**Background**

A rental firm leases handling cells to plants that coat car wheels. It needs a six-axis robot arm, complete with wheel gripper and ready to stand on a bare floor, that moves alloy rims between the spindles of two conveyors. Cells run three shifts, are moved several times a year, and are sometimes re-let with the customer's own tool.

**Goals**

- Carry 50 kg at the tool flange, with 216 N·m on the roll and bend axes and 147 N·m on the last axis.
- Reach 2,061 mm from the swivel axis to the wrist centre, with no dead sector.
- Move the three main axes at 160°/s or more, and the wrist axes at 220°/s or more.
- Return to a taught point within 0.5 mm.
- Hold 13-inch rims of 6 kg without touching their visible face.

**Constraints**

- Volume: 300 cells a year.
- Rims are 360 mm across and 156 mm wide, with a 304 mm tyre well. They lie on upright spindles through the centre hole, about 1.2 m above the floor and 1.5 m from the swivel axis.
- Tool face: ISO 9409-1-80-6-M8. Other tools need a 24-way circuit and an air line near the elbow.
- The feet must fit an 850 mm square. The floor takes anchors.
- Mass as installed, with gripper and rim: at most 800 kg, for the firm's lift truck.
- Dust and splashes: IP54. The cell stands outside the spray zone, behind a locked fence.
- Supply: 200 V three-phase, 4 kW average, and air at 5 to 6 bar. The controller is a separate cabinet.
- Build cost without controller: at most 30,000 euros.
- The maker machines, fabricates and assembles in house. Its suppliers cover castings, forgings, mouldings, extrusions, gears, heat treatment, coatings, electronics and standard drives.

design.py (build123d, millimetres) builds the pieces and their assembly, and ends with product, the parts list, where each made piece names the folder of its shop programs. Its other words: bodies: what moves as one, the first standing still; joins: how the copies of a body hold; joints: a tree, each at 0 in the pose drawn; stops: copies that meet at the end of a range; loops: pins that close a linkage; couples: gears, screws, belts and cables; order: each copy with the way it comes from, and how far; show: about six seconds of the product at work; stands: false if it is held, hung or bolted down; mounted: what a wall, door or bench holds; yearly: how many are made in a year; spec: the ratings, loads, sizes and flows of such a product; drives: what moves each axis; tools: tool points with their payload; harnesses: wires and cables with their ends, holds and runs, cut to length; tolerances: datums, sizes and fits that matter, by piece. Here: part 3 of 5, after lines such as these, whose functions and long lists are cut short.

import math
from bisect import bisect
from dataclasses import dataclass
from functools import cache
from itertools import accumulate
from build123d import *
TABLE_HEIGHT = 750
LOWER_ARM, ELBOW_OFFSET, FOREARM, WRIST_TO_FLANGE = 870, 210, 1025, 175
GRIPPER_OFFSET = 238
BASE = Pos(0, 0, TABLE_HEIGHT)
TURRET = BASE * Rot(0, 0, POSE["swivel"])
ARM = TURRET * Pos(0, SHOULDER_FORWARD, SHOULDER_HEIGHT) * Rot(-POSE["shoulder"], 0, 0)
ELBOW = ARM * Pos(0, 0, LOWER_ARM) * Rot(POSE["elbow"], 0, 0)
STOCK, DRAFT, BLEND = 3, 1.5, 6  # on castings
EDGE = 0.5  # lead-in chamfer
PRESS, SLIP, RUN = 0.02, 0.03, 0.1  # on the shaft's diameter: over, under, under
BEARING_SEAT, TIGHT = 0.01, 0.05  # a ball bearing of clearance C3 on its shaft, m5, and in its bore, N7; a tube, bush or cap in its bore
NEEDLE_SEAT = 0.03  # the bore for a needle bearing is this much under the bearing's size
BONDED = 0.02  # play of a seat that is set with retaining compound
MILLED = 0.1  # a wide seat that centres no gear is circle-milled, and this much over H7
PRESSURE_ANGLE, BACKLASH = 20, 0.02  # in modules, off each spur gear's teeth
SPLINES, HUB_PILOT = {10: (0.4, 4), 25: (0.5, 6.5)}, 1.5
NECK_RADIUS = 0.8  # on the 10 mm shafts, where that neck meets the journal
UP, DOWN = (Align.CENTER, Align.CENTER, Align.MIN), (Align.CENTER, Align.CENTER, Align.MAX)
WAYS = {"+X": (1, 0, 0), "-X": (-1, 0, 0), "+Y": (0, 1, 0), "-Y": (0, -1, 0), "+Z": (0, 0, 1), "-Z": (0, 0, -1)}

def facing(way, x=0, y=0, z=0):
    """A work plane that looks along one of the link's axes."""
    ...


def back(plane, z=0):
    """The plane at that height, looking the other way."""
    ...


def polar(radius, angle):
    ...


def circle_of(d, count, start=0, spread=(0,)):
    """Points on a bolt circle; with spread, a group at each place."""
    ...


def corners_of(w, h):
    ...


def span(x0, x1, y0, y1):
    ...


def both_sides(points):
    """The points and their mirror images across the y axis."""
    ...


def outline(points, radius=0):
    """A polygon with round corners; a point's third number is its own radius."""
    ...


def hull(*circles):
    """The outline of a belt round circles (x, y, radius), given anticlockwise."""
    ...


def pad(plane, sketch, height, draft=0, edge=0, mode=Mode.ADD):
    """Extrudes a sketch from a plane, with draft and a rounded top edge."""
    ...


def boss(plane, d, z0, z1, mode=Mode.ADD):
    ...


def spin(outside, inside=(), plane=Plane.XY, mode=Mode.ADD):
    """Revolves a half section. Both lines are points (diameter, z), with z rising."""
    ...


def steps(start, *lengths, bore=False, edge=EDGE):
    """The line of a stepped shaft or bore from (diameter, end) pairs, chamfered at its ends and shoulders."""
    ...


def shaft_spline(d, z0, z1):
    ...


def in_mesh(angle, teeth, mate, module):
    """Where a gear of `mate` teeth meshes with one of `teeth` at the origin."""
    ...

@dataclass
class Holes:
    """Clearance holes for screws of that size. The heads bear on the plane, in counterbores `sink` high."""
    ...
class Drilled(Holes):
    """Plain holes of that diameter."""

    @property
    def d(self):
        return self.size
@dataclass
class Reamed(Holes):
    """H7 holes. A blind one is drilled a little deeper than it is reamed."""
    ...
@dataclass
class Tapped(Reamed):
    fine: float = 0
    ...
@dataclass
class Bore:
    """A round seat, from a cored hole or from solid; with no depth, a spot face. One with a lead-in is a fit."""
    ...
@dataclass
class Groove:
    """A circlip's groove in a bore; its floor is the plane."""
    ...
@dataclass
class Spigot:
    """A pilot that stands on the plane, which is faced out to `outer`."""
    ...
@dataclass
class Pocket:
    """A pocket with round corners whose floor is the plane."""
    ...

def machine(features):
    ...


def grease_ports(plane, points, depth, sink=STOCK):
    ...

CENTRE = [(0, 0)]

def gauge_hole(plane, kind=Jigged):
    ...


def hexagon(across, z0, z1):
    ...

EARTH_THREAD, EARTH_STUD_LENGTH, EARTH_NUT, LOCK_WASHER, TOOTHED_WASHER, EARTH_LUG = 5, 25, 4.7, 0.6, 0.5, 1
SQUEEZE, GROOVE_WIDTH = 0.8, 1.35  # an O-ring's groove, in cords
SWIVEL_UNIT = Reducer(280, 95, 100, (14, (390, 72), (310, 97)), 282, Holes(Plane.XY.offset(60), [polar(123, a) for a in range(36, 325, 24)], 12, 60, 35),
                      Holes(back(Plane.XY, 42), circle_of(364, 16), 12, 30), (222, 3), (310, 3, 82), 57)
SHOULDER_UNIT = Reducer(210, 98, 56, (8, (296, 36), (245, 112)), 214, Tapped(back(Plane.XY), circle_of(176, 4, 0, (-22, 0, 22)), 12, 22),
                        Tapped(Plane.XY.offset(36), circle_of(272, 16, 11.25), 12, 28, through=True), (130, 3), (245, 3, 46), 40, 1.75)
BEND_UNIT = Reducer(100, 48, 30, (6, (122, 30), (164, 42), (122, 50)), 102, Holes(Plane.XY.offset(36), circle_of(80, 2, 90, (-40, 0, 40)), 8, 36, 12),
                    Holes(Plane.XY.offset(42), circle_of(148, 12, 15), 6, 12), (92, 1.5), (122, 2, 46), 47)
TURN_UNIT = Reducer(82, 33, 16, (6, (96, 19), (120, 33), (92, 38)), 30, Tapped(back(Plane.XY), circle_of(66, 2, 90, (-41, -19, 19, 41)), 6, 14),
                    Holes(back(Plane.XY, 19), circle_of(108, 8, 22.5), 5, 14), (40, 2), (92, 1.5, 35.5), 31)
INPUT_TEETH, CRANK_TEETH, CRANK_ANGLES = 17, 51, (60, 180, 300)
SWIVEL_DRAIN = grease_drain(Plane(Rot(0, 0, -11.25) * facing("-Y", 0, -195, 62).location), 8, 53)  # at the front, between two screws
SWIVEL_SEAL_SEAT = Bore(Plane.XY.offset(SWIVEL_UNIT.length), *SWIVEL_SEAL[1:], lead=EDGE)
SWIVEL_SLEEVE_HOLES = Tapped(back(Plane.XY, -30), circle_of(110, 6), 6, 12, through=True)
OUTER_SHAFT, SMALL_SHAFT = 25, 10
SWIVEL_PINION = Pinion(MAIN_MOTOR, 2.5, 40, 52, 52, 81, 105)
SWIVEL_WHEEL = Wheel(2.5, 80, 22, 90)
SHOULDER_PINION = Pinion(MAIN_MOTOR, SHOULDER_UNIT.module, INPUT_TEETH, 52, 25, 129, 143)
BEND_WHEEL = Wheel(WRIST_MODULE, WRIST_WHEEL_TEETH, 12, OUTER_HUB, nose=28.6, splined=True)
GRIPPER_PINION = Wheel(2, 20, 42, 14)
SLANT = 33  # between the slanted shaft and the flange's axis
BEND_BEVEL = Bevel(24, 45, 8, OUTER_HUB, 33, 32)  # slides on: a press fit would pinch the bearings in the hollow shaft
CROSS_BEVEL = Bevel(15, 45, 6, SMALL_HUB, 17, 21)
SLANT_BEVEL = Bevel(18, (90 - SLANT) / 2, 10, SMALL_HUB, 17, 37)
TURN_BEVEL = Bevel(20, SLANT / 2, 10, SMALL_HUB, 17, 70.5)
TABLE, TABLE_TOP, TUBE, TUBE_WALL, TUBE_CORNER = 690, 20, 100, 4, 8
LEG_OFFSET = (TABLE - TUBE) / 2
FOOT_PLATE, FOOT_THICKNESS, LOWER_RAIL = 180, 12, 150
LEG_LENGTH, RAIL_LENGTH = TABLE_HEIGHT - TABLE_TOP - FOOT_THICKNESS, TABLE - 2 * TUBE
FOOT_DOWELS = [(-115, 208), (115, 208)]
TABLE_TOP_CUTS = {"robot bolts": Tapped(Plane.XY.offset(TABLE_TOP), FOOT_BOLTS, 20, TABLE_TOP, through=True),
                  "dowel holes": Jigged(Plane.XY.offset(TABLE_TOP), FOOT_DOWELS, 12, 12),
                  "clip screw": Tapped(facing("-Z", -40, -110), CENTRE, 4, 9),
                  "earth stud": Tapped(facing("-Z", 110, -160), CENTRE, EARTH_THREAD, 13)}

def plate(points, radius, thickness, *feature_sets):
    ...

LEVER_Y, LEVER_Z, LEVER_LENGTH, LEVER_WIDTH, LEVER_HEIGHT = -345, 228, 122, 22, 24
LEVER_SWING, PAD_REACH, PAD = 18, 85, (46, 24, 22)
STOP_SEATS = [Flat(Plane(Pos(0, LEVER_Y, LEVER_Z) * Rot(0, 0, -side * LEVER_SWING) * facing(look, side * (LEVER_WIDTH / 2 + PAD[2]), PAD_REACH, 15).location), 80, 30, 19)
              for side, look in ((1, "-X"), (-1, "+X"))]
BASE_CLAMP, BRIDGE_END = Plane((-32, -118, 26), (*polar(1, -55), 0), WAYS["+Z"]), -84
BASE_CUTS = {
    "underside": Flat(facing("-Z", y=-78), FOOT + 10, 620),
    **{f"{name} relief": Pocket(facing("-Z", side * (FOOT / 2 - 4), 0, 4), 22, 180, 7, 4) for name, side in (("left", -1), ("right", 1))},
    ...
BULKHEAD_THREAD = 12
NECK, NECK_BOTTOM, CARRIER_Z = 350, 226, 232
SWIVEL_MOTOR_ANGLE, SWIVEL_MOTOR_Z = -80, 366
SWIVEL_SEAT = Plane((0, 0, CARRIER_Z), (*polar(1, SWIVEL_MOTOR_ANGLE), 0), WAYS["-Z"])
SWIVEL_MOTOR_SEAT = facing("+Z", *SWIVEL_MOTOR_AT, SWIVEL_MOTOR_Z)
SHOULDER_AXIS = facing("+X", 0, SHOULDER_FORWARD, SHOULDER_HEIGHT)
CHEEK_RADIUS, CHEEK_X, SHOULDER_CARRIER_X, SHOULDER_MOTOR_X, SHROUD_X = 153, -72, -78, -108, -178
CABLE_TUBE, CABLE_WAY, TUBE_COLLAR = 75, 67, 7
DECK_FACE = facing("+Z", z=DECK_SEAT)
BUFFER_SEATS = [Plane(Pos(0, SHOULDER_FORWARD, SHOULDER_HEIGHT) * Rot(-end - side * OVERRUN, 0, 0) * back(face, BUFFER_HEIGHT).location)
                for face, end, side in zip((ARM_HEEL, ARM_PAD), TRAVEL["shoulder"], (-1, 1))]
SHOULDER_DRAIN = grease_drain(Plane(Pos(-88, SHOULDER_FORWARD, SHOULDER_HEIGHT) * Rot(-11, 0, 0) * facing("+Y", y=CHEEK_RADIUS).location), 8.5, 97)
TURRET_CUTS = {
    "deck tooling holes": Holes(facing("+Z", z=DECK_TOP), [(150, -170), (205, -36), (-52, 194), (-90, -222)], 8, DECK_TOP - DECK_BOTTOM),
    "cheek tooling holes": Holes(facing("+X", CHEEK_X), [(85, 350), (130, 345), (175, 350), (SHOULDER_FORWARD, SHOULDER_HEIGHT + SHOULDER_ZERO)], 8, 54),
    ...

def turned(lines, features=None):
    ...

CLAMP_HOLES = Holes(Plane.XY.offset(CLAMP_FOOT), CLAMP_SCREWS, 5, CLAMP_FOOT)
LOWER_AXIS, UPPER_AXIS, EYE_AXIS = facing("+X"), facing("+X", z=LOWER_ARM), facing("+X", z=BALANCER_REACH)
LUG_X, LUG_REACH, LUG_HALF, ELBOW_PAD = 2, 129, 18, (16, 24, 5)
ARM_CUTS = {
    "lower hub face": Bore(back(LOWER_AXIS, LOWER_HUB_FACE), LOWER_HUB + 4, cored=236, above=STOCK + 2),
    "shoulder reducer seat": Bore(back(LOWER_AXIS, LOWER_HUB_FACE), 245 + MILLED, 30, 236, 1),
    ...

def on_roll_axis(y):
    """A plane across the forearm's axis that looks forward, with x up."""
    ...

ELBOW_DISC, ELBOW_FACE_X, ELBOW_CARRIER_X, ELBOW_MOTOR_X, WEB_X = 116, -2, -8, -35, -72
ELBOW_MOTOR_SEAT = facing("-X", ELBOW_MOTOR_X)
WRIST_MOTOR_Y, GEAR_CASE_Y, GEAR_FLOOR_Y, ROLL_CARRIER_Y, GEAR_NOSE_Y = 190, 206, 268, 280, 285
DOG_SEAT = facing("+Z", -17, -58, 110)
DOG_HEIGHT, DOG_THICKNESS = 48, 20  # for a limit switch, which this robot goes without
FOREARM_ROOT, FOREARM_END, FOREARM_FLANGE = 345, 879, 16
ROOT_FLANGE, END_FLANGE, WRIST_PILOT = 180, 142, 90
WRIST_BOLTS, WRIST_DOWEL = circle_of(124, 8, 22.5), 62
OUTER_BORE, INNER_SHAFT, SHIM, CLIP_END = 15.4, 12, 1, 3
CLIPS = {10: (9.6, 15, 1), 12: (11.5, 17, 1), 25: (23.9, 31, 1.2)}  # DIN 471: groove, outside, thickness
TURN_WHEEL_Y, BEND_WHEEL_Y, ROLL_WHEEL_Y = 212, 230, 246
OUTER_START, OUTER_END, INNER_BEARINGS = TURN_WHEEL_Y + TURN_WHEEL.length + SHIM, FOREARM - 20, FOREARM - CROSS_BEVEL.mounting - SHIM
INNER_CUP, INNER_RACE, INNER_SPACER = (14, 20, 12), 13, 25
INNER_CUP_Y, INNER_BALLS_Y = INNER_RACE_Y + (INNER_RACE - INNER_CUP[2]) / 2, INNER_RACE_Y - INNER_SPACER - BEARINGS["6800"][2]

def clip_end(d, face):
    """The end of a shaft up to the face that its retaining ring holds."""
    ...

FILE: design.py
def clip_tail(d, face):
    """A seat up to the face that its retaining ring holds, and the shaft's end."""
    groove, _, thickness = CLIPS[d]
    return (d - SLIP, face), (groove, face + thickness + RUN), (d - SLIP, face + CLIP_END)


@dataclass
class Shaft:
    """Splined at both ends, with a neck between each spline and the journals."""
    d: float
    outside: list
    inside: list = ()
    radius: float = 0

    @property
    def neck(self):
        return self.d - 4.5 * SPLINES[self.d][0] - RUN

    @property
    def necks(self):
        first, *_, last = (z for d, z in self.outside if d > self.d)
        return (first - SPLINES[self.d][1], first), (last, last + SPLINES[self.d][1])

    @property
    def splines(self):
        return (self.d, self.outside[0][1], self.necks[0][0]), (self.d, self.necks[1][1], self.outside[-1][1])

    @property
    def line(self):
        (z0, z1), (z2, z3), tip, neck = *self.necks, self.d - SLIP, self.neck
        start, end = self.outside.index((tip, z1)), self.outside.index((tip, z2))
        return [*self.outside[:start], (tip, z0), (neck, z0), (neck, z1), *self.outside[start + 1:end], (neck, z2), (neck, z3), (tip, z3), *self.outside[end + 1:]]


BEND_WHEEL_NOSE, INNER_START, INNER_END = BEND_WHEEL_Y + BEND_WHEEL.length, TURN_WHEEL_Y - CLIP_END, FOREARM - 11
OUTER_JOURNAL, SMALL_JOURNAL = OUTER_SHAFT + BEARING_SEAT, SMALL_SHAFT + BEARING_SEAT
BEND_SHAFT = Shaft(OUTER_SHAFT, steps(OUTER_START, *clip_end(OUTER_SHAFT, BEND_WHEEL_Y), (OUTER_SHAFT - SLIP, BEND_WHEEL_NOSE - HUB_PILOT),
                                      (OUTER_JOURNAL, FOREARM - BEND_BEVEL.mounting + HUB_PILOT), (OUTER_SHAFT - SLIP, OUTER_END), edge=0.3),
                   steps(OUTER_START, (19 + BONDED, OUTER_START + 5), (OUTER_BORE, INNER_BALLS_Y), (19 + BONDED, INNER_CUP_Y),
                         (INNER_CUP[1] - NEEDLE_SEAT, OUTER_END), bore=True, edge=0.3))
TURN_SHAFT = Shaft(SMALL_SHAFT, steps(INNER_START, *clip_end(SMALL_SHAFT, TURN_WHEEL_Y), (SMALL_SHAFT - SLIP, OUTER_START - SHIM - HUB_PILOT), (SMALL_JOURNAL, OUTER_START + 5),
                                      (INNER_SHAFT, INNER_BALLS_Y), (SMALL_JOURNAL, INNER_BEARINGS + SHIM + HUB_PILOT), (SMALL_SHAFT - SLIP, INNER_END), edge=0.3),
                   radius=NECK_RADIUS)


def splined_shaft(shaft):
    roots = (shaft.neck, shaft.necks[0][1]), (shaft.neck, shaft.necks[1][0])
    with BuildPart() as piece:
        spin([(*corner, shaft.radius) if corner in roots else corner for corner in shaft.line], shaft.inside)
        for spline in shaft.splines:
            shaft_spline(*spline)
    return piece.part


def make_outer_shaft():
    return splined_shaft(BEND_SHAFT)


def make_inner_shaft():
    return splined_shaft(TURN_SHAFT)


# ---------------------------------------------------------------- wrist, about the wrist centre
WRIST_FACE_Y, WINDOW_Y, WINDOW, NECK_BEARINGS_Y = FOREARM_END - FOREARM, 38, 52, -BEND_BEVEL.mounting - SHIM
WINDOW_FLOOR_Y, NECK_CLIP = NECK_BEARINGS_Y + 3, (33.4, 38, 1.2)  # snap ring SB 37, which has no lugs: inside, groove, thickness
BEND_CARRIER_X, HEAD_RIGHT_X, HEAD_LEFT_X, HEAD_TOP = 42, 46, -36, 35
RING_X, SIDE_X, CARTRIDGE_X = 72, -47, -48
TURN_FACE_Y, TURN_CARRIER_Y = 120, 153
SLANT_APEX = -88
TURN_APEX, SLANT_LENGTH = -SLANT_APEX / math.tan(math.radians(SLANT)), -SLANT_APEX / math.sin(math.radians(SLANT))
SLANT_AXIS = Plane((SLANT_APEX, 0, 0), WAYS["+Z"], (*polar(1, 90 - SLANT), 0))
SLANT_FACE, SLANT_SPACER, NEEDLE_START, NEEDLE_CUP = SLANT_LENGTH - TURN_BEVEL.mounting - SHIM, 3, 40, (12, 16, 10)
SLANT_BEARINGS, BORE_CLIP = SLANT_FACE - SLANT_SPACER, (17.4, 23, 1)  # DIN 472: inside, groove, thickness
CARTRIDGE_SCREWS = circle_of(42, 2, 90, (-28, 28))
WRIST_OVAL, WRIST_OVAL_X = 54, 13  # the wrist body's neck is oval toward the bend reducer: its depth, and the centre of that side
WRIST_BODY_CUTS = {
    "pilot face": Bore(facing("-Y", y=WRIST_FACE_Y - 6), WRIST_PILOT + 12, cored=28, above=STOCK),
    "pilot": Spigot(facing("-Y", y=WRIST_FACE_Y), WRIST_PILOT - SLIP, 6, END_FLANGE + 4),
    "seal seat": Bore(facing("-Y", y=WRIST_FACE_Y - 6), 37, 7, 28, EDGE),
    "forearm screws": Tapped(facing("-Y", y=WRIST_FACE_Y), WRIST_BOLTS, 8, 16, through=True),
    "window face": Bore(facing("+Y", y=WINDOW_Y), 66, cored=44, above=22),
    "window": Bore(facing("+Y", y=WINDOW_Y), WINDOW, WINDOW_Y - WINDOW_FLOOR_Y, 44, EDGE),
    "bearing seat": Bore(facing("+Y", y=WINDOW_FLOOR_Y), 37 - BEARING_SEAT, WINDOW_FLOOR_Y - NECK_BEARINGS_Y + 14, 28, EDGE),
    "ring groove": Groove(facing("+Y", y=NECK_BEARINGS_Y), NECK_CLIP[1], NECK_CLIP[2] + RUN),
    "reducer face": Bore(facing("+X", HEAD_RIGHT_X), 116, cored=52, above=STOCK),
    "reducer seat": Bore(facing("+X", HEAD_RIGHT_X), BEND_UNIT.carrier, HEAD_RIGHT_X - BEND_CARRIER_X, 52, EDGE),
    "reducer screws": Tapped(facing("+X", BEND_CARRIER_X), BEND_UNIT.carrier_holes.points, 8, 16),
    "cartridge face": Bore(facing("-X", HEAD_LEFT_X), 68, above=STOCK),
    "cartridge seat": Bore(facing("-X", HEAD_LEFT_X), 34, 22, lead=EDGE),
    "cartridge screws": Tapped(facing("-X", HEAD_LEFT_X), CARTRIDGE_SCREWS, 4, 10),
    "dowel hole": Reamed(facing("-Y", y=WRIST_FACE_Y), [(0, WRIST_DOWEL)], 6, 16, through=True),
    "grease port": grease_ports(facing("+Z", z=HEAD_TOP), CENTRE, HEAD_TOP - WINDOW / 2 + 1, 2),
    "gauge hole": gauge_hole(facing("+Z", 30, 0, 56), Reamed),
}


@cache
def wrist_body_casting():
    """Heat treated to T6 before it is machined."""
    face, ahead, disc = WRIST_FACE_Y - STOCK, facing("+Y"), [(112, 18, 4), (112, HEAD_RIGHT_X + STOCK)]
    with BuildPart() as body:
        spin(disc, plane=facing("+X"))
        with BuildSketch(ahead.offset(face)):
            SlotCenterPoint((WRIST_OVAL_X / 2, 0), (WRIST_OVAL_X, 0), WRIST_OVAL)
        extrude(amount=-2 * face)
        fillet(body.edges(Select.NEW), BLEND)
        split(bisect_by=ahead.offset(-10), keep=Keep.BOTTOM)  # the oval ends inside the head
        spin([(WRIST_PILOT + 2 * STOCK, face - 6), (WRIST_PILOT + 2 * STOCK, face), (END_FLANGE, face), (END_FLANGE, WRIST_FACE_Y + 16, 2), (96, WRIST_FACE_Y + 16, 8),
              (56, -76, 60), (56, -46, 8), (64, -36, 8), (64, WINDOW_Y + STOCK)], plane=ahead)
        spin([(60, HEAD_LEFT_X - STOCK), (68, 18, 5), *disc], plane=facing("+X"))
        spin([(26, 28), (25, HEAD_TOP + 2)])
        spin([(31, face - 6), (31, -134), (66, -130, 4), (32, -80), (32, WINDOW_FLOOR_Y + STOCK), (46, WINDOW_FLOOR_Y + STOCK), (46, 60)], plane=ahead, mode=Mode.SUBTRACT)
        boss(facing("+X"), 55, 8, HEAD_RIGHT_X + STOCK, Mode.SUBTRACT)
    return body.part


def make_wrist_body():
    with BuildPart() as body:
        add(wrist_body_casting())
        machine(WRIST_BODY_CUTS)
    return body.part


def make_window_cap():
    with BuildPart() as cap:
        spin(steps(-7, (WINDOW, 0)))
        boss(Plane.XY, WINDOW - 5, -7, -2, Mode.SUBTRACT)
    return cap.part


SIDE_SCREWS = [(-38, 0), *((y, side * z) for y, z in ((0, 38), (50, 36), (99, 35)) for side in (1, -1))]
SIDE_FACE = facing("-X", SIDE_X)
SIDE_DOWELS = [(25, 37), (75, -35.5)]
CASE_FLOAT = 0.2  # the bend reducer's case finds its place in this play once the far bearing is in, and is then screwed tight
BEND_HOUSING_CUTS = {
    "ring face": Bore(facing("+X", RING_X), 172, cored=114, above=STOCK),
    "bend reducer seat": Bore(facing("+X", RING_X), 122 + CASE_FLOAT, 25, 114, EDGE),
    "bend reducer screws": Tapped(facing("+X", RING_X), BEND_UNIT.case_holes.points, 6, 15),
    "side face": Pocket(facing("-X", SIDE_X, 29), 160, 110, 11, STOCK),
    "bearing seat": Bore(SIDE_FACE, 65 - BEARING_SEAT, 7.5, 56, EDGE),
    "side screws": Tapped(SIDE_FACE, SIDE_SCREWS, 4, 10, through=True),
    "dowel holes": Reamed(SIDE_FACE, [(y, -z) for y, z in SIDE_DOWELS], 4, 9, through=True),
    "front face": Bore(facing("+Y", y=TURN_FACE_Y), 126, cored=48, above=STOCK),
    "turn reducer seat": Bore(facing("+Y", y=TURN_FACE_Y), 92, 5.5, 48, EDGE),
    "turn reducer screws": Tapped(facing("+Y", y=TURN_FACE_Y), TURN_UNIT.case_holes.points, 5, 17),
    "bend gauge hole": gauge_hole(facing("+Z", 62, 0, 84)),
    "turn gauge hole": gauge_hole(facing("+Z", 0, TURN_FACE_Y - 5, 61)),
}


def side_flange():
    return hull((0, 0, 44), (100, -32, 8), (100, 32, 8))


@cache
def bend_housing_casting():
    """Heat treated to T6 before it is machined."""
    with BuildPart() as gear_room:
        extrude(outline([(-42, 40, 0), (-37, 41, 0), (-29, 49), (-23, 58), (64, 58, 0), (64, 92), (44, 112, 0), (-42, 112, 0)], 6), 30, both=True)
    with BuildPart() as housing:
        spin([(168, 50, 4), (168, RING_X + STOCK)], plane=facing("+X"))
        add(gear_room.part)
        fillet(housing.edges(Select.NEW), BLEND)
        spin([(58, 76), (112, 109, 4), (122, 109, 2), (122, TURN_FACE_Y + STOCK)], plane=facing("+Y"))  # the cone takes in the gear room's corners
        pad(facing("-X", SIDE_X - STOCK), outline(span(76, 109, -50, 50)), 20, mode=Mode.SUBTRACT)  # and is flat where the side housing lies
        pad(facing("+X", SIDE_X - STOCK), side_flange(), 9 + STOCK, edge=2)
        boss(facing("+X"), 117, 0, RING_X + STOCK, Mode.SUBTRACT)
        boss(facing("+X"), 59, SIDE_X - STOCK, 0, Mode.SUBTRACT)
        spin([(26, 54, 3), (28, 60)], plane=facing("+Y"))
        boss(facing("+Y"), 50, 90, TURN_FACE_Y + STOCK, Mode.SUBTRACT)
        extrude(outline([(-60, 39, 0), (-46, 39), (-33, 52), (-26, 63), (27, 63), (27, 104), (-60, 104, 0)], 4), 24, both=True, mode=Mode.SUBTRACT)
        boss(facing("+Y"), 16, 59, 64, Mode.SUBTRACT)  # for the end of the turn reducer's input
    return housing.part


def make_bend_housing():
    with BuildPart() as housing:
        add(bend_housing_casting())
        machine(BEND_HOUSING_CUTS)
    return housing.part


SIDE_END, SIDE_WALL = -103, 5
SIDE_HOUSING_CUTS = {
    "rear joint face": Pocket(facing("+X", SIDE_X, -12), 84, 110, 7, STOCK),
    "upper joint face": Pocket(facing("+X", SIDE_X, 68, 34), 100, 28, 7, STOCK),
    "lower joint face": Pocket(facing("+X", SIDE_X, 68, -34), 100, 28, 7, STOCK),
    "front joint face": Pocket(facing("+X", SIDE_X, 107), 22, 70, 7, STOCK),
    "dowel holes": Reamed(facing("+X", SIDE_X), SIDE_DOWELS, 4, 8, through=True),
    "boss face": Bore(SLANT_AXIS.offset(SLANT_FACE), 46, above=24),
    "bearing seat": Bore(SLANT_AXIS.offset(SLANT_FACE), 22 - BEARING_SEAT, SLANT_SPACER + 12, lead=EDGE),
    "circlip groove": Groove(SLANT_AXIS.offset(SLANT_BEARINGS), BORE_CLIP[1], BORE_CLIP[2] + RUN),
    "relief": Drilled(SLANT_AXIS.offset(SLANT_BEARINGS - 12), CENTRE, NEEDLE_CUP[1] + 0.5, SLANT_BEARINGS - NEEDLE_START - 24),
    "needle seat": Reamed(SLANT_AXIS.offset(SLANT_BEARINGS - 12), CENTRE, NEEDLE_CUP[1] - NEEDLE_SEAT, SLANT_BEARINGS - 12 - NEEDLE_START, through=True),
    "screw holes": Holes(facing("-X", SIDE_X - 7), SIDE_SCREWS, 4, 7 + STOCK, 2),
    "grease port": grease_ports(facing("-X", SIDE_END + 1, -4), CENTRE, SIDE_WALL, 2),
}


def under_slant(distance):
    """Keeps what lies within that distance outside the slanted shaft."""
    outward = Vector(*polar(1, 180 - SLANT))
    split(bisect_by=Plane(SLANT_AXIS.origin + outward * distance, z_dir=outward), keep=Keep.BOTTOM)


@cache
def side_housing_casting():
    joint = facing("-X", SIDE_X + STOCK)
    with BuildPart() as room:
        pad(joint, hull((0, 0, 26), (99, -19, 5), (99, 19, 5)), SIDE_X + STOCK - SIDE_END - SIDE_WALL - 1, edge=3)
        under_slant(24)
    with BuildPart() as housing:
        pad(joint, hull((0, 0, 32), (100, -22, 8), (100, 22, 8)), SIDE_X + STOCK - SIDE_END, edge=6)
        under_slant(24 + SIDE_WALL)
        pad(joint, side_flange(), 8 + STOCK, edge=2)
        add(room.part, mode=Mode.SUBTRACT)
        spin([(24, NEEDLE_START), (24, 66), (30, 72), (30, SLANT_FACE + 2)], plane=SLANT_AXIS)
        pad(SLANT_AXIS.offset(NEEDLE_START), outline(span(-6, 6, -26, 0)), SLANT_FACE - NEEDLE_START - 2)
    return housing.part


def make_side_housing():
    with BuildPart() as housing:
        add(side_housing_casting())
        machine(SIDE_HOUSING_CUTS)
    return housing.part


# The cartridge and the cross shaft lie along z from the wrist centre, toward the left.
CARTRIDGE_START, CROSS_GEAR_FACE = CROSS_BEVEL.mounting + SHIM, -SLANT_APEX - SLANT_BEVEL.toe
CARTRIDGE_END = -SLANT_APEX - SLANT_BEVEL.mounting - SHIM
CARTRIDGE_LINES = (steps(CARTRIDGE_START, (34 - SLIP, -HEAD_LEFT_X), (50 + BEARING_SEAT, -CARTRIDGE_X), (32, CARTRIDGE_END)),
                   steps(CARTRIDGE_START, (26 - BEARING_SEAT, CARTRIDGE_START + 8), (23, CARTRIDGE_END - 8), (26 - BEARING_SEAT, CARTRIDGE_END), bore=True))
CARTRIDGE_CUTS = {"screw holes": Holes(Plane.XY.offset(-CARTRIDGE_X), CARTRIDGE_SCREWS, 4, HEAD_LEFT_X - CARTRIDGE_X)}
CROSS_START = FOREARM - INNER_END
CROSS_SHAFT = Shaft(SMALL_SHAFT, steps(CROSS_START, (SMALL_SHAFT - SLIP, CROSS_BEVEL.mounting - HUB_PILOT), (SMALL_JOURNAL, CARTRIDGE_END + SHIM + HUB_PILOT),
                                       *clip_tail(SMALL_SHAFT, CROSS_GEAR_FACE), edge=0.3), radius=NECK_RADIUS)
# The slant shaft's thick middle is the needles' race, and the shoulder of the rear bevel and of the ball bearings.
SLANT_START, SLANT_END = SLANT_BEVEL.toe - CLIP_END, 102
SLANT_SHAFT = Shaft(SMALL_SHAFT, steps(SLANT_START, *clip_end(SMALL_SHAFT, SLANT_BEVEL.toe), (SMALL_SHAFT - SLIP, SLANT_BEVEL.mounting - HUB_PILOT),
                                       (SMALL_JOURNAL, SLANT_BEVEL.mounting + SHIM), (NEEDLE_CUP[0], SLANT_BEARINGS - 12),
                                       (SMALL_JOURNAL, SLANT_FACE + SHIM + HUB_PILOT), (SMALL_SHAFT - SLIP, SLANT_END), edge=0.3), radius=NECK_RADIUS)


def make_cartridge():
    return turned(CARTRIDGE_LINES, CARTRIDGE_CUTS)


def make_cross_shaft():
    return splined_shaft(CROSS_SHAFT)


def make_slant_shaft():
    return splined_shaft(SLANT_SHAFT)


COVER_HEIGHT = 22
GREASE_COVER_LINES = ([(163, 0), (164, 0.5), (164, 11), (162, 12), (134, 12), (112, COVER_HEIGHT)],)
GREASE_COVER_CUTS = {"seat": Bore(back(Plane.XY), 122 + MILLED, 9, lead=1),
                     "grease room": Bore(back(Plane.XY, 9), 100, 5),
                     "screw holes": Holes(Plane.XY.offset(6), BEND_UNIT.case_holes.points, 6, 6, 6),
                     "grease port": grease_ports(Plane.XY.offset(COVER_HEIGHT), CENTRE, 8, 0)}


def make_grease_cover():
    return turned(GREASE_COVER_LINES, GREASE_COVER_CUTS)

# ISO 9409-1-80-6-M8: pilots 100 h7 and 50 H7; the tool's face is z = 0.
FLANGE_THICKNESS, TOOL_BOLTS, TOOL_DOWEL = WRIST_TO_FLANGE - TURN_CARRIER_Y, circle_of(80, 6, 30), [(40, 0)]
TOOL_FLANGE_LINES = (steps(-FLANGE_THICKNESS - 4, (104, -6), (100 - PRESS, 0)),)
TOOL_FLANGE_CUTS = {"carrier seat": Bore(back(Plane.XY, -FLANGE_THICKNESS - 4), TURN_UNIT.carrier, 4, lead=EDGE),
                    "inner pilot": Bore(Plane.XY, 50, 6, lead=EDGE),
                    "tool screws": Tapped(Plane.XY, TOOL_BOLTS, 8, 14),
                    "large dowel hole": Reamed(Plane.XY, TOOL_DOWEL, 8, 14),
                    "small dowel hole": Reamed(Plane.XY, [(-40, 0)], 6, 10),
                    "carrier screws": Holes(Plane.XY.offset(-8), TURN_UNIT.carrier_holes.points, 6, FLANGE_THICKNESS - 8, 8),
                    "grease outlet": grease_ports(Plane.XY.offset(-11), CENTRE, FLANGE_THICKNESS - 11, 5),
                    "gauge hole": gauge_hole(facing("-Y", 0, -52, -21))}


def make_tool_flange():
    return turned(TOOL_FLANGE_LINES, TOOL_FLANGE_CUTS)


# ---------------------------------------------------------------- gripper: z up from the flange's face, the jaws along x
MOUNT_THICKNESS, MOUNT_HALF, TIE_X = 15, 55, -90
MOUNT_OUTLINE = [(-GRIPPER_OFFSET - MOUNT_HALF, -MOUNT_HALF, 40), (190, -MOUNT_HALF), (190, MOUNT_HALF), (-GRIPPER_OFFSET - MOUNT_HALF, MOUNT_HALF, 40)]
BEAM, BEAM_X, BEAM_LENGTH, BEAM_CORE, ROD_Z = 60, 158, 200, 20, -85
SPACER = (40, 100, 40)
SPACER_SCREWS = [(0, -20), (0, 20)]
GUIDE_ROD, BUSH, BUSH_LENGTH = 16, 18, 15
ROD_YS = (44, -22)  # each slide is fast on two rods, which run in both cross beams and pass through the other slide
PINION_PIN, PINION_PIN_LENGTH, PINION_BUSH_LENGTH = 12, 45, 20
SLIDE_X, SLIDE_LENGTH, SLIDE_HALF, SLIDE_TOP, SLIDE_BOTTOM, JAW_STROKE = 55, 50, 60, -62, -112, 45
ROD_START = BEAM / 2 - BEAM_X - BUSH_LENGTH - JAW_STROKE
ROD_SPAN = -2 * ROD_START - JAW_STROKE
RACK_DEPTH, RACK_HEIGHT, RACK_ENDS, DRIVE_RACK_HEIGHT, DRIVE_RACK_ENDS = 30, 15, (-56, 80), 25, (-49, 20)
RACK_LINE, RACK_BACKLASH = GRIPPER_PINION.module * GRIPPER_PINION.teeth / 2, 0.15
RACK_MIDDLE = RACK_LINE - GRIPPER_PINION.module + RACK_DEPTH / 2
RACK_SCREWS, FINGER_SCREWS = [(SLIDE_X - 14, 31), (SLIDE_X + 16, 31)], [(SLIDE_X - 12, 0), (SLIDE_X + 12, 0)]
CYLINDER_Z, CYLINDER, CYLINDER_LENGTH, CYLINDER_PLATE = -32, 64, 90.5, 12
GUIDE_AT, GUIDE, GUIDE_SCREWS = (-RACK_MIDDLE - RACK_DEPTH / 2 - 10.1, 0), (20, 50, 25), [(0, -15), (0, 15)]
VALVE_AT, VALVE, VALVE_SCREWS = (50, 0), (60, 34, 26), [(-22, -11), (22, 11)]
MOUNT_FACE = Plane.XY.offset(MOUNT_THICKNESS)
MOUNT_CUTS = {
    "pilot seat": Bore(facing("+Z", -GRIPPER_OFFSET, 0, MOUNT_THICKNESS), 50, 5, lead=EDGE),
    "flange screws": Holes(facing("-Z", -GRIPPER_OFFSET, 0, 2), TOOL_BOLTS, 8, MOUNT_THICKNESS - 2, 2),
    "dowel hole": Reamed(facing("+Z", -GRIPPER_OFFSET, 0, MOUNT_THICKNESS), TOOL_DOWEL, 8, 9),
    "beam screws": Holes(MOUNT_FACE, [(side * BEAM_X, y) for side in (1, -1) for _, y in SPACER_SCREWS], 8, MOUNT_THICKNESS),
    "tie holes": Holes(MOUNT_FACE, [(TIE_X, -8), (TIE_X, 8)], 6, MOUNT_THICKNESS),
    "pinion pin": Reamed(MOUNT_FACE, CENTRE, PINION_PIN, MOUNT_THICKNESS, through=True),
    "way to the grease outlet": Holes(facing("+Z", -GRIPPER_OFFSET, 0, MOUNT_THICKNESS - 5), CENTRE, 16, MOUNT_THICKNESS - 5),
    "edge holes": Tapped(facing("-Y", 0, -MOUNT_HALF, MOUNT_THICKNESS / 2), [(x, 0) for x in (-220, -145, -100, 100, 145)], 6, 10),
    "guide screws": Tapped(facing("+Z", *GUIDE_AT, MOUNT_THICKNESS), GUIDE_SCREWS, 5, MOUNT_THICKNESS, through=True),
    "valve screws": Tapped(facing("+Z", *VALVE_AT, MOUNT_THICKNESS), VALVE_SCREWS, 5, MOUNT_THICKNESS, through=True),
    "cylinder plate screws": Tapped(facing("-Y", -RACK_MIDDLE, -MOUNT_HALF, MOUNT_THICKNESS / 2), [(-42, 0), (42, 0)], 6, 16),
}


def make_mount_plate():
    return plate(MOUNT_OUTLINE, 6, MOUNT_THICKNESS, MOUNT_CUTS)


PILOT_RING_LINES = (steps(0, (50 - SLIP, 10)), steps(0, (36, 10), bore=True))


def make_pilot_ring():
    return turned(PILOT_RING_LINES)


PINION_PIN_LINES = (steps(-PINION_PIN_LENGTH - CLIP_END, *clip_end(PINION_PIN, -PINION_PIN_LENGTH), (PINION_PIN - SLIP, 0), (PINION_PIN + 2 * PRESS, MOUNT_THICKNESS),
                          (PINION_PIN + 4, MOUNT_THICKNESS + 3)),)


def make_pinion_pin():
    return turned(PINION_PIN_LINES)


SPACER_CUTS = {"screw holes": Holes(Plane.XY.offset(SPACER[2]), SPACER_SCREWS, 8, SPACER[2])}


def make_beam_spacer():
    return plate(corners_of(*SPACER[:2]), 0, SPACER[2], SPACER_CUTS)


BEAM_SLOT = [(-3, 0), (-3, 2.5), (-5, 2.5), (-5, 6), (5, 6), (5, 2.5), (3, 2.5), (3, 0)]
BEAM_SIDE = [(1 - BEAM / 2, -BEAM / 2), *((middle + x, depth - BEAM / 2) for middle in (-17, 17) for x, depth in BEAM_SLOT), (BEAM / 2 - 1, -BEAM / 2)]
BEAM_SECTION = [(x * cos - y * sin, x * sin + y * cos) for cos, sin in ((1, 0), (0, 1), (-1, 0), (0, -1)) for x, y in BEAM_SIDE]
ROD_PLACES = [(side * y, 0) for y in ROD_YS for side in (1, -1)]
BEAM_CUTS = {"bush seats": Reamed(facing("-X", -BEAM / 2), ROD_PLACES, BUSH, BEAM, through=True),
             "spacer screws": Tapped(facing("+Z", z=BEAM / 2), SPACER_SCREWS, 8, 22, through=True)}


def make_cross_beam():
    with BuildPart() as beam:
        with BuildSketch(facing("-Y")):
            add(outline(BEAM_SECTION))
            Circle(BEAM_CORE / 2, mode=Mode.SUBTRACT)
        extrude(amount=BEAM_LENGTH / 2, both=True)
        machine(BEAM_CUTS)
    return beam.part


def make_beam_cap():
    with BuildPart() as cap:
        pad(Plane.XY, outline(corners_of(BEAM, BEAM), 3), 4, edge=1)
        boss(Plane.XY, BEAM_CORE + TIGHT, -12, 0)
    return cap.part


GUIDE_ROD_LINES = (steps(0, (GUIDE_ROD - SLIP, ROD_SPAN), edge=1),)


def make_guide_rod():
    return turned(GUIDE_ROD_LINES)


# A slide lies along z like its rods: x is the gripper's y, and y its z.
SLIDE_OUTLINE = [(-SLIDE_HALF, SLIDE_BOTTOM), (SLIDE_HALF, SLIDE_BOTTOM), (SLIDE_HALF, SLIDE_TOP - 8), (50, SLIDE_TOP), (-10, SLIDE_TOP), (-SLIDE_HALF, SLIDE_TOP - 8)]
SLIDE_START = SLIDE_X - SLIDE_LENGTH / 2
SLIDE_CUTS = {"rod seats": Reamed(Plane.XY.offset(SLIDE_LENGTH), [(y, ROD_Z) for y in ROD_YS], GUIDE_ROD, SLIDE_LENGTH, through=True),
              "passing rods": Holes(Plane.XY.offset(SLIDE_LENGTH), [(-y, ROD_Z) for y in ROD_YS], GUIDE_ROD, SLIDE_LENGTH),
              "set screws": Tapped(facing("-Y", 0, SLIDE_BOTTOM, SLIDE_LENGTH / 2), [(y, 0) for y in ROD_YS], 6, ROD_Z - SLIDE_BOTTOM - GUIDE_ROD / 2 + 1, through=True),
              "rack screws": Tapped(facing("+Y", y=SLIDE_TOP), [(y, SLIDE_START - x) for x, y in RACK_SCREWS], 5, 11),
              "finger screws": Holes(facing("+Y", y=SLIDE_TOP - 10), [(y, SLIDE_START - x) for x, y in FINGER_SCREWS], 8, SLIDE_TOP - SLIDE_BOTTOM - 10, 10)}


def make_slide():
    return plate(SLIDE_OUTLINE, 3, SLIDE_LENGTH, SLIDE_CUTS)


PISTON_ROD, ROD_THREAD, ROD_STUD, ROD_NUT = 20, 10, 30, 5
JAW_RACK_CUTS = {"screw holes": Holes(Plane.XY.offset(RACK_HEIGHT - 4), RACK_SCREWS, 5, RACK_HEIGHT - 4, 4)}
DRIVE_RACK_CUTS = {"rod hole": Tapped(facing("-X", DRIVE_RACK_ENDS[0], RACK_MIDDLE, DRIVE_RACK_HEIGHT / 2), CENTRE, ROD_THREAD, 16)}


def rack(ends, height, features):
    """A rack along x that meshes with a pinion at the origin; a gap lies at x = 0."""
    module = GRIPPER_PINION.module
    pitch, slope = math.pi * module, math.tan(math.radians(PRESSURE_ANGLE))
    gap = both_sides([((pitch / 2 + RACK_BACKLASH) / 2 - depth * slope, RACK_LINE + depth) for depth in (-module, 1.25 * module)])
    with BuildPart() as piece:
        with BuildSketch():
            add(outline(span(*ends, RACK_LINE - module, RACK_LINE - module + RACK_DEPTH)))
            with Locations(*((k * pitch, 0) for k in range(round(ends[0] / pitch), round(ends[1] / pitch) + 1))):
                Polygon(*gap, align=None, mode=Mode.SUBTRACT)
        extrude(amount=height)
        machine(features)
    return piece.part


def make_jaw_rack():
    return rack(RACK_ENDS, RACK_HEIGHT, JAW_RACK_CUTS)


def make_drive_rack():
    return rack(DRIVE_RACK_ENDS, DRIVE_RACK_HEIGHT, DRIVE_RACK_CUTS)


GUIDE_CUTS = {"screw holes": Holes(Plane.XY.offset(GUIDE[2] - 5), GUIDE_SCREWS, 5, GUIDE[2] - 5, 5)}


def make_rack_guide():
    return plate(corners_of(*GUIDE[:2]), 3, GUIDE[2], GUIDE_CUTS)


CYLINDER_BOLTS = Holes(Plane.XY.offset(CYLINDER_LENGTH - 8), corners_of(50, 50), 6, CYLINDER_LENGTH - 8, 8)
CYLINDER_PLATE_OUTLINE = corners_of(104, CYLINDER)
CYLINDER_PLATE_CUTS = {"rod hole": Holes(Plane.XY.offset(CYLINDER_PLATE), CENTRE, 20, CYLINDER_PLATE),
                       "cylinder screws": Tapped(Plane.XY.offset(CYLINDER_PLATE), CYLINDER_BOLTS.points, 6, CYLINDER_PLATE, through=True),
                       "plate screws": Holes(Plane.XY.offset(CYLINDER_PLATE), [(x, -CYLINDER_Z - MOUNT_THICKNESS / 2) for x in (-42, 42)], 6, CYLINDER_PLATE)}


def make_cylinder_plate():
    return plate(CYLINDER_PLATE_OUTLINE, 4, CYLINDER_PLATE, CYLINDER_PLATE_CUTS)


PISTON_BACK, PISTON_NOSE = 73, -MOUNT_HALF - CYLINDER_PLATE - DRIVE_RACK_ENDS[0] + ROD_NUT
PISTON_HOLE = Tapped(back(Plane.XY, PISTON_NOSE), CENTRE, ROD_THREAD, 15)
PORT, PORT_THREAD, PORT_PITCH = 10.5, 9.73, 0.907  # from each end of the cylinder; G1/8
CLOSING_PORT = Tapped(facing("+Y", 0, CYLINDER / 2, PORT), CENTRE, PORT_THREAD, 9, fine=PORT_PITCH)


def make_air_cylinder():
    with BuildPart() as cylinder:
        extrude(outline(corners_of(CYLINDER, CYLINDER), 5), CYLINDER_LENGTH)
        spin(steps(0, (PISTON_ROD + RUN, PISTON_BACK - 14 - JAW_STROKE), (50 + RUN, PISTON_BACK + 5), edge=0), mode=Mode.SUBTRACT)
        Pocket(Plane.XY.offset(CYLINDER_LENGTH - 6), 46, 22, 11, 6).cut()
        with GridLocations(CYLINDER, 22, 2, 2):  # grooves for the switches
            Box(8, 4, CYLINDER_LENGTH, align=UP, mode=Mode.SUBTRACT)
        CYLINDER_BOLTS.cut()
        CLOSING_PORT.cut()
    return cylinder.part


def make_air_piston():
    with BuildPart() as piston:
        spin(steps(PISTON_NOSE, (PISTON_ROD, PISTON_BACK - 14), (50, PISTON_BACK), edge=0))
        PISTON_HOLE.cut()
    return piston.part


CHECK_STEM, CHECK_HEIGHT, CHECK_ARM = 6, 34, (-15, 28)  # the stem ends short of the piston's bore; the arm: where its hose stands, and its top


def make_check_valve():
    """It traps the closing air. The closing hose comes to its arm, and the pilot hose to its top."""
    with BuildPart() as valve:
        spin(steps(-CHECK_STEM, (PORT_THREAD, 0), (13, CHECK_HEIGHT), edge=0))
        hexagon(14, 0, 8)
        pad(Plane.XY.offset(10), outline(span(CHECK_ARM[0] - 7, 0, -6, 6), 3), CHECK_ARM[1] - 10)
    return valve.part


VALVE_HOLES = Holes(Plane.XY.offset(VALVE[2] - 6), VALVE_SCREWS, 5, VALVE[2] - 6, 6)


def make_valve():
    return plate(corners_of(*VALVE[:2]), 2, VALVE[2], {"screw holes": VALVE_HOLES})


FINGER_THICKNESS, FINGER_END, JAW_THICKNESS = 20, -502, 15
FINGER_OUTLINE = [(32, SLIDE_BOTTOM, 0), (78, SLIDE_BOTTOM, 0), (88, -122), (160, -122), (230, -350, 80), (222, FINGER_END, 0), (186, FINGER_END, 0), (186, -360, 80), (92, -152, 20), (32, -142)]
FINGER_WINDOWS = [(134 + 14 * k, -160 - 38 * k) for k in range(5)]
JAW_SCREWS = [(196, 0), (213, 0)]
FINGER_CUTS = {"slide screws": Tapped(facing("+Y", 0, SLIDE_BOTTOM, FINGER_THICKNESS / 2), FINGER_SCREWS, 8, 18),
               "jaw screws": Tapped(facing("-Y", 0, FINGER_END, FINGER_THICKNESS / 2), JAW_SCREWS, 8, 18)}


def make_finger():
    windows = {"windows": Holes(Plane.XY.offset(FINGER_THICKNESS), FINGER_WINDOWS, 16, FINGER_THICKNESS)}
    return plate(FINGER_OUTLINE, 5, FINGER_THICKNESS, windows, FINGER_CUTS)


RIM, RIM_WELL, RIM_WIDTH, RIM_Z, JAW_ANGLE = 360, 304, 156, -494, 35
JAW_PAD = (50, 14, 3)
JAW_HOLES = Holes(back(Plane.XY), JAW_SCREWS, 8, JAW_THICKNESS)


def make_jaw():
    """A vee whose two pads touch the rim's well."""
    cos, sin = polar(1, JAW_ANGLE)
    half = [*(((RIM_WELL / 2 + JAW_PAD[2] - y * sin) / cos, y) for y in (18, 120)), (118, 140), (210, 140), (228, 40)]
    return plate(half + [(x, -y) for x, y in reversed(half)], 8, JAW_THICKNESS, {"screw holes": JAW_HOLES})


def make_jaw_pad():
    return plate(corners_of(*JAW_PAD[:2]), 2, JAW_PAD[2])


def make_wheel_rim():
    half = [(RIM_WELL, 24), (RIM - 34, 40), (RIM - 30, RIM_WIDTH / 2 - 16), (RIM, RIM_WIDTH / 2 - 8, 3), (RIM, RIM_WIDTH / 2, 3)]
    inside = [(70, 6), (RIM_WELL - 10, 6), (RIM_WELL - 10, 28), (RIM - 44, 44), (RIM - 38, RIM_WIDTH / 2)]
    with BuildPart() as rim:
        spin(*([(d, -z, *r) for d, z, *r in reversed(line)] + line for line in (half, inside)))
        with PolarLocations(95, 5):
            Hole(42)
    return rim.part


# ---------------------------------------------------------------- where each copy goes, on which body, and in what order
PLACES, BODIES, JOINS = {}, {"frame": []}, []


def way(frame, direction="+Z"):
    return (frame * Pos(WAYS.get(direction, direction))).position - frame.position


def point(frame, x=0, y=0, z=0):
    return (frame * Pos(x, y, z)).position


def on(frame, plane, z=0):
    return frame * plane.location * Pos(0, 0, z)


def flipped(frame, z=0):
    return frame * Pos(0, 0, z) * Rot(180, 0, 0)


def fit(piece, body, place, direction="+Z", travel=60, **joins):
    """Places the next copy of a piece, and gives its step: it comes from that direction of its own frame."""
    PLACES.setdefault(piece, []).append(place)
    name = f"{piece}-{len(PLACES[piece])}"
    BODIES.setdefault(body, []).append(name)
    JOINS.extend([name, other, kind] for kind, other in joins.items())
    return {"put": [name], "from": way(place, direction), "travel": travel}


def place_of(copy):
    piece, _, number = copy.rpartition("-")
    return PLACES[piece][int(number) - 1]


def together(*some):
    return {**some[0], "put": [name for step in some for name in step["put"]]}


def by_path(step, frame, *moves):
    """The step for a piece that leaves its place by these moves."""
    return {"put": step["put"], "path": [way(frame, move) for move in moves]}


def singly(step):
    return [{**step, "put": [name]} for name in step["put"]]


def through_foot(step):
    """A screw that comes up the middle of the base, past the harness clamp, and then out to its hole."""
    at = place_of(step["put"][0]).position
    return by_path(step, BASE, (0, 0, -step["travel"] - SWIVEL_UNIT.carrier_holes.sink), (-at.X / 2, -at.Y / 2, 0), (0, 0, -CARRIER_Z))


def group(name, members, direction, travel):
    """What is built aside, and the step that brings it."""
    return [{"group": name, "steps": [{"put": members[0]["put"]}, *members[1:]]}, {"put": ["@" + name], "from": direction, "travel": travel}]


def screws(body, frame, holes, length, lift=0):
    """Class 12.9. These, the set screws, the lever's screw and the piston's stud are set with thread locker, but for those that carry an earth bond."""
    return together(*(fit(f"Screw M{holes.size}x{length}", body, frame * at * Pos(0, 0, lift), travel=length + 2) for at in holes.places))


def centre_screw(body, frame, size, length):
    return screws(body, frame, Holes(Plane.XY, CENTRE, size, length), length)


def from_behind(holes):
    """The same holes, for screws that go in at their far end."""
    return Holes(back(holes.plane, -holes.depth), [(x, -y) for x, y in holes.points], holes.size, holes.depth)


def plugs(body, frame, ports):
    return together(*(fit("Grease plug", body, frame * at, travel=12) for at in ports.places))


def drain_plug(body, frame, drain):
    return fit("Drain plug", body, on(frame, drain["grease drain"].plane), travel=12)


def set_screws(body, frame, holes):
    """Their tips bear on the shaft that the holes break into."""
    return together(*(fit("Set screw M6x20", body, frame * at * Pos(0, 0, 21 - holes.depth), travel=25) for at in holes.places))


def bonding_screws(body, frame, holes):
    """Toothed washers bite through the cover's coat."""
    return [together(*(fit("Toothed washer M4", body, frame * at, travel=10) for at in holes.places)), screws(body, frame, holes, 8, TOOTHED_WASHER)]


def earth_stud(place, depth):
    """A stud that is locked by a nut on a toothed washer; a second nut holds the lug."""
    return [fit("Earth stud", "frame", place * Pos(0, 0, EARTH_STUD_LENGTH - depth), travel=12),
            fit("Earth lock washer", "frame", place, travel=25),
            *(fit("Earth nut", "frame", place * Pos(0, 0, LOCK_WASHER + lift), travel=25) for lift in (0, EARTH_NUT + EARTH_LUG))]


def bearing(number, place, shaft, housing, direction, travel, outer="press"):
    """shaft and housing: the body and the copy that each ring sits on. An outer ring with no join floats."""
    return together(*(fit(f"Bearing {number} {ring}", body, place, direction, travel, **({join: seat} if join else {}))
                      for ring, (body, seat), join in (("inner", shaft, "press"), ("outer", housing, outer))))


def reducer(name, unit, carrier, case, inputs):
    """carrier and case: body and place. The unit, then its two O-rings."""
    return [together(fit(f"{name} reducer case", *case), fit(f"{name} reducer carrier", *carrier), *(fit(*part) for part in inputs)),
            fit(f"{name} carrier seal", carrier[0], carrier[1] * Pos(0, 0, (SQUEEZE - 0.5) * unit.face_seal[1]), "-Z", 50),
            fit(f"{name} case seal", case[0], case[1] * Pos(0, 0, unit.case_seal[2]), travel=80)]


def motor(axis, kind, gear, body, stator, rotor, length, flange_screw):
    """A motor with its pinion, brought along its shaft and screwed down."""
    spec, turning = gear.motor, f"{axis} rotor"
    members = [together(*(fit(f"{kind} motor {part}", body, stator) for part in ("stator", "brake", "encoder")), fit(f"{kind} motor rotor", turning, rotor)),
               fit(f"{kind} motor seal", body, stator * Pos(0, 0, (0.5 - SQUEEZE) * spec.seal[1]), travel=70),
               fit(f"{axis.capitalize()} pinion", turning, rotor, travel=spec.shaft_length),
               centre_screw(turning, rotor * Pos(0, 0, gear.end), spec.end_screw, length)]
    return [*group(f"{axis} motor", members, way(stator, "-Z"), gear.end + 20),
            *singly(screws(body, stator, spec.bolts, flange_screw) | {"travel": spec.stator + spec.brake + spec.cap_height})]


def cranks(axis, frame, unit):
    return [(f"{axis.capitalize()} reducer crank", f"{axis} crank {k + 1}", frame * in_mesh(angle, INPUT_TEETH, CRANK_TEETH, unit.module)) for k, angle in enumerate(CRANK_ANGLES)]


def bulkhead(piece, size, body, place, wall):
    return [fit(piece, body, place, travel=20), fit(f"Lock nut M{size}", body, flipped(place, -wall), travel=BULKHEAD_THREAD)]


def clamp(piece, body, place, length=16, direction="+Z", travel=15):
    return [fit(piece, body, place, direction, travel), screws(body, place, CLAMP_HOLES, length)]


# Table
QUARTERS = [Rot(0, 0, 90 * k) for k in range(4)]
ORDER = [{"put": fit("Table top", "frame", BASE * Pos(0, 0, -TABLE_TOP))["put"]},
         together(*(fit("Table leg", "frame", turn * Pos(-LEG_OFFSET, -LEG_OFFSET, FOOT_THICKNESS), "-Z", weld="Table top-1") for turn in QUARTERS)),
         *(fit("Table rail", "frame", on(turn, facing("+X", -RAIL_LENGTH / 2, -LEG_OFFSET, z)), "-X", 120, weld=f"Table leg-{k + 1}")
           for z in (TABLE_HEIGHT - TABLE_TOP - TUBE / 2, LOWER_RAIL) for k, turn in enumerate(QUARTERS)),
         together(*(fit("Table foot", "frame", turn * Pos(-LEG_OFFSET, -LEG_OFFSET), "-Z", weld=f"Table leg-{k + 1}") for k, turn in enumerate(QUARTERS)))]
JOINS += [[f"Table rail-{k + 1}", f"Table leg-{(k + 1) % 4 + 1}", "weld"] for k in range(8)]  # MAG fillet welds

# Base, swivel reducer and turret
SWIVEL, SWIVEL_CASE = on(TURRET, SWIVEL_SEAT), on(BASE, facing("-Z", z=CARRIER_Z))
LEVER = BASE * Pos(0, LEVER_Y, LEVER_Z) * Rot(0, 0, 90)
ORDER += group("swivel head", [
    fit("Base", "frame", BASE),
    *clamp("Trunk clamp", "frame", on(BASE, BASE_CLAMP), 20, "+Y", 100),
    *(fit("Stop pad", "frame", on(BASE * Pos(0, 0, (PAD[1] - seat.width) / 2), seat.plane), travel=10, glue="Base-1") for seat in STOP_SEATS),
    fit("Stop lever", "stop lever", LEVER),
    fit("Lever screw", "frame", LEVER),
    *group("swivel reducer", [*reducer("Swivel", SWIVEL_UNIT, ("turret", SWIVEL), ("frame", SWIVEL_CASE), [("Swivel reducer sleeve", "swivel sleeve", SWIVEL)]),
                              fit("Lip seal 75x90x8", "swivel sleeve", SWIVEL * Pos(0, 0, 87), press="Swivel reducer sleeve-1"),
                              fit("Lip seal 100x120x12", "turret", on(SWIVEL, SWIVEL_SEAL_SEAT.plane, -SWIVEL_SEAL_SEAT.depth), press="Swivel reducer carrier-1"),
                              fit("Swivel wheel", "swivel sleeve", on(SWIVEL, SWIVEL_SLEEVE_HOLES.plane)),
                              screws("swivel sleeve", SWIVEL, SWIVEL_SLEEVE_HOLES, 30, SWIVEL_WHEEL.end)], WAYS["+Z"], 140),
    screws("frame", SWIVEL_CASE, SWIVEL_UNIT.case_holes, 50),
    drain_plug("frame", SWIVEL_CASE, SWIVEL_DRAIN),
    fit("Turret", "turret", TURRET, travel=100),
    *map(through_foot, singly(screws("turret", SWIVEL, SWIVEL_UNIT.carrier_holes, 80))),
    fit("Cable tube", "turret", on(TURRET, DECK_FACE), travel=190, press="Turret-1"),
    fit("Tube bushing", "turret", on(TURRET, DECK_FACE, TUBE_COLLAR), travel=30, press="Cable tube-1"),
    fit("Tube boot", "turret", on(TURRET, DECK_FACE), travel=50, glue="Cable tube-1"),
], WAYS["+Z"], 100)
ORDER += [together(*(fit("Dowel 12x40", "frame", BASE * Pos(*at, -TABLE_TOP_CUTS["dowel holes"].depth), press="Table top-1") for at in FOOT_DOWELS)),
          *(fit("Washer M20", "frame", BASE * at, travel=20) for at in BASE_CUTS["foot bolts"].places),
          *singly(screws("frame", BASE, BASE_CUTS["foot bolts"], 55, 3))]

# Shoulder
SHOULDER, SHOULDER_CASE = on(TURRET, SHOULDER_AXIS, SHOULDER_CARRIER_X), on(ARM, LOWER_AXIS, SHOULDER_CARRIER_X)
SWIVEL_MOTOR, SHOULDER_MOTOR = on(TURRET, back(SWIVEL_MOTOR_SEAT)), on(TURRET, SHOULDER_AXIS, SHOULDER_MOTOR_X) * Rot(0, 0, -90)
SWIVEL_ROTOR = SWIVEL * in_mesh(0, SWIVEL_WHEEL.teeth, SWIVEL_PINION.teeth, SWIVEL_WHEEL.module) * Pos(0, 0, CARRIER_Z - SWIVEL_MOTOR_Z)
ORDER += [*(fit("Shoulder buffer", "turret", on(TURRET, seat), travel=15) for seat in BUFFER_SEATS),
          drain_plug("turret", TURRET, SHOULDER_DRAIN),
          plugs("turret", TURRET, TURRET_CUTS["grease ports"]) | {"travel": 400},
          *motor("swivel", "Main", SWIVEL_PINION, "turret", SWIVEL_MOTOR, SWIVEL_ROTOR, 65, 35),
          *group("shoulder reducer", reducer("Shoulder", SHOULDER_UNIT, ("turret", SHOULDER), ("lower arm", SHOULDER_CASE), cranks("shoulder", SHOULDER, SHOULDER_UNIT)), way(SHOULDER), 60),
          screws("turret", TURRET, TURRET_CUTS["shoulder carrier screws"], 35),
          *motor("shoulder", "Main", SHOULDER_PINION, "turret", SHOULDER_MOTOR, on(TURRET, SHOULDER_AXIS, SHOULDER_MOTOR_X), 100, 35),
          fit("Lower arm", "lower arm", ARM, "+X", 120),
          screws("lower arm", ARM, ARM_CUTS["shoulder screws"], 110),
          plugs("lower arm", ARM, ARM_CUTS["shoulder grease ports"]),
          plugs("lower arm", ARM, ARM_CUTS["elbow grease ports"]),
          *(fit("Elbow pad", "lower arm", on(ARM, facing(look, LUG_X + 1 + ELBOW_PAD[0] / 2, 0, LOWER_ARM - LUG_REACH), LUG_HALF), travel=10, glue="Lower arm-1") for look in ("+Y", "-Y"))]

# Elbow
ELBOW_CARRIER, ELBOW_ROTOR = on(ELBOW, facing("+X", ELBOW_CARRIER_X)), on(ELBOW, back(ELBOW_MOTOR_SEAT))
ELBOW_STATOR = ELBOW_ROTOR * Rot(0, 0, 90)
ROLL_AXIS, DOG = on(ELBOW, on_roll_axis(0)), on(on(ELBOW, DOG_SEAT), facing("-Y", y=DOG_THICKNESS / 2))
ROLL = ROLL_AXIS * Pos(0, 0, ROLL_CARRIER_Y)
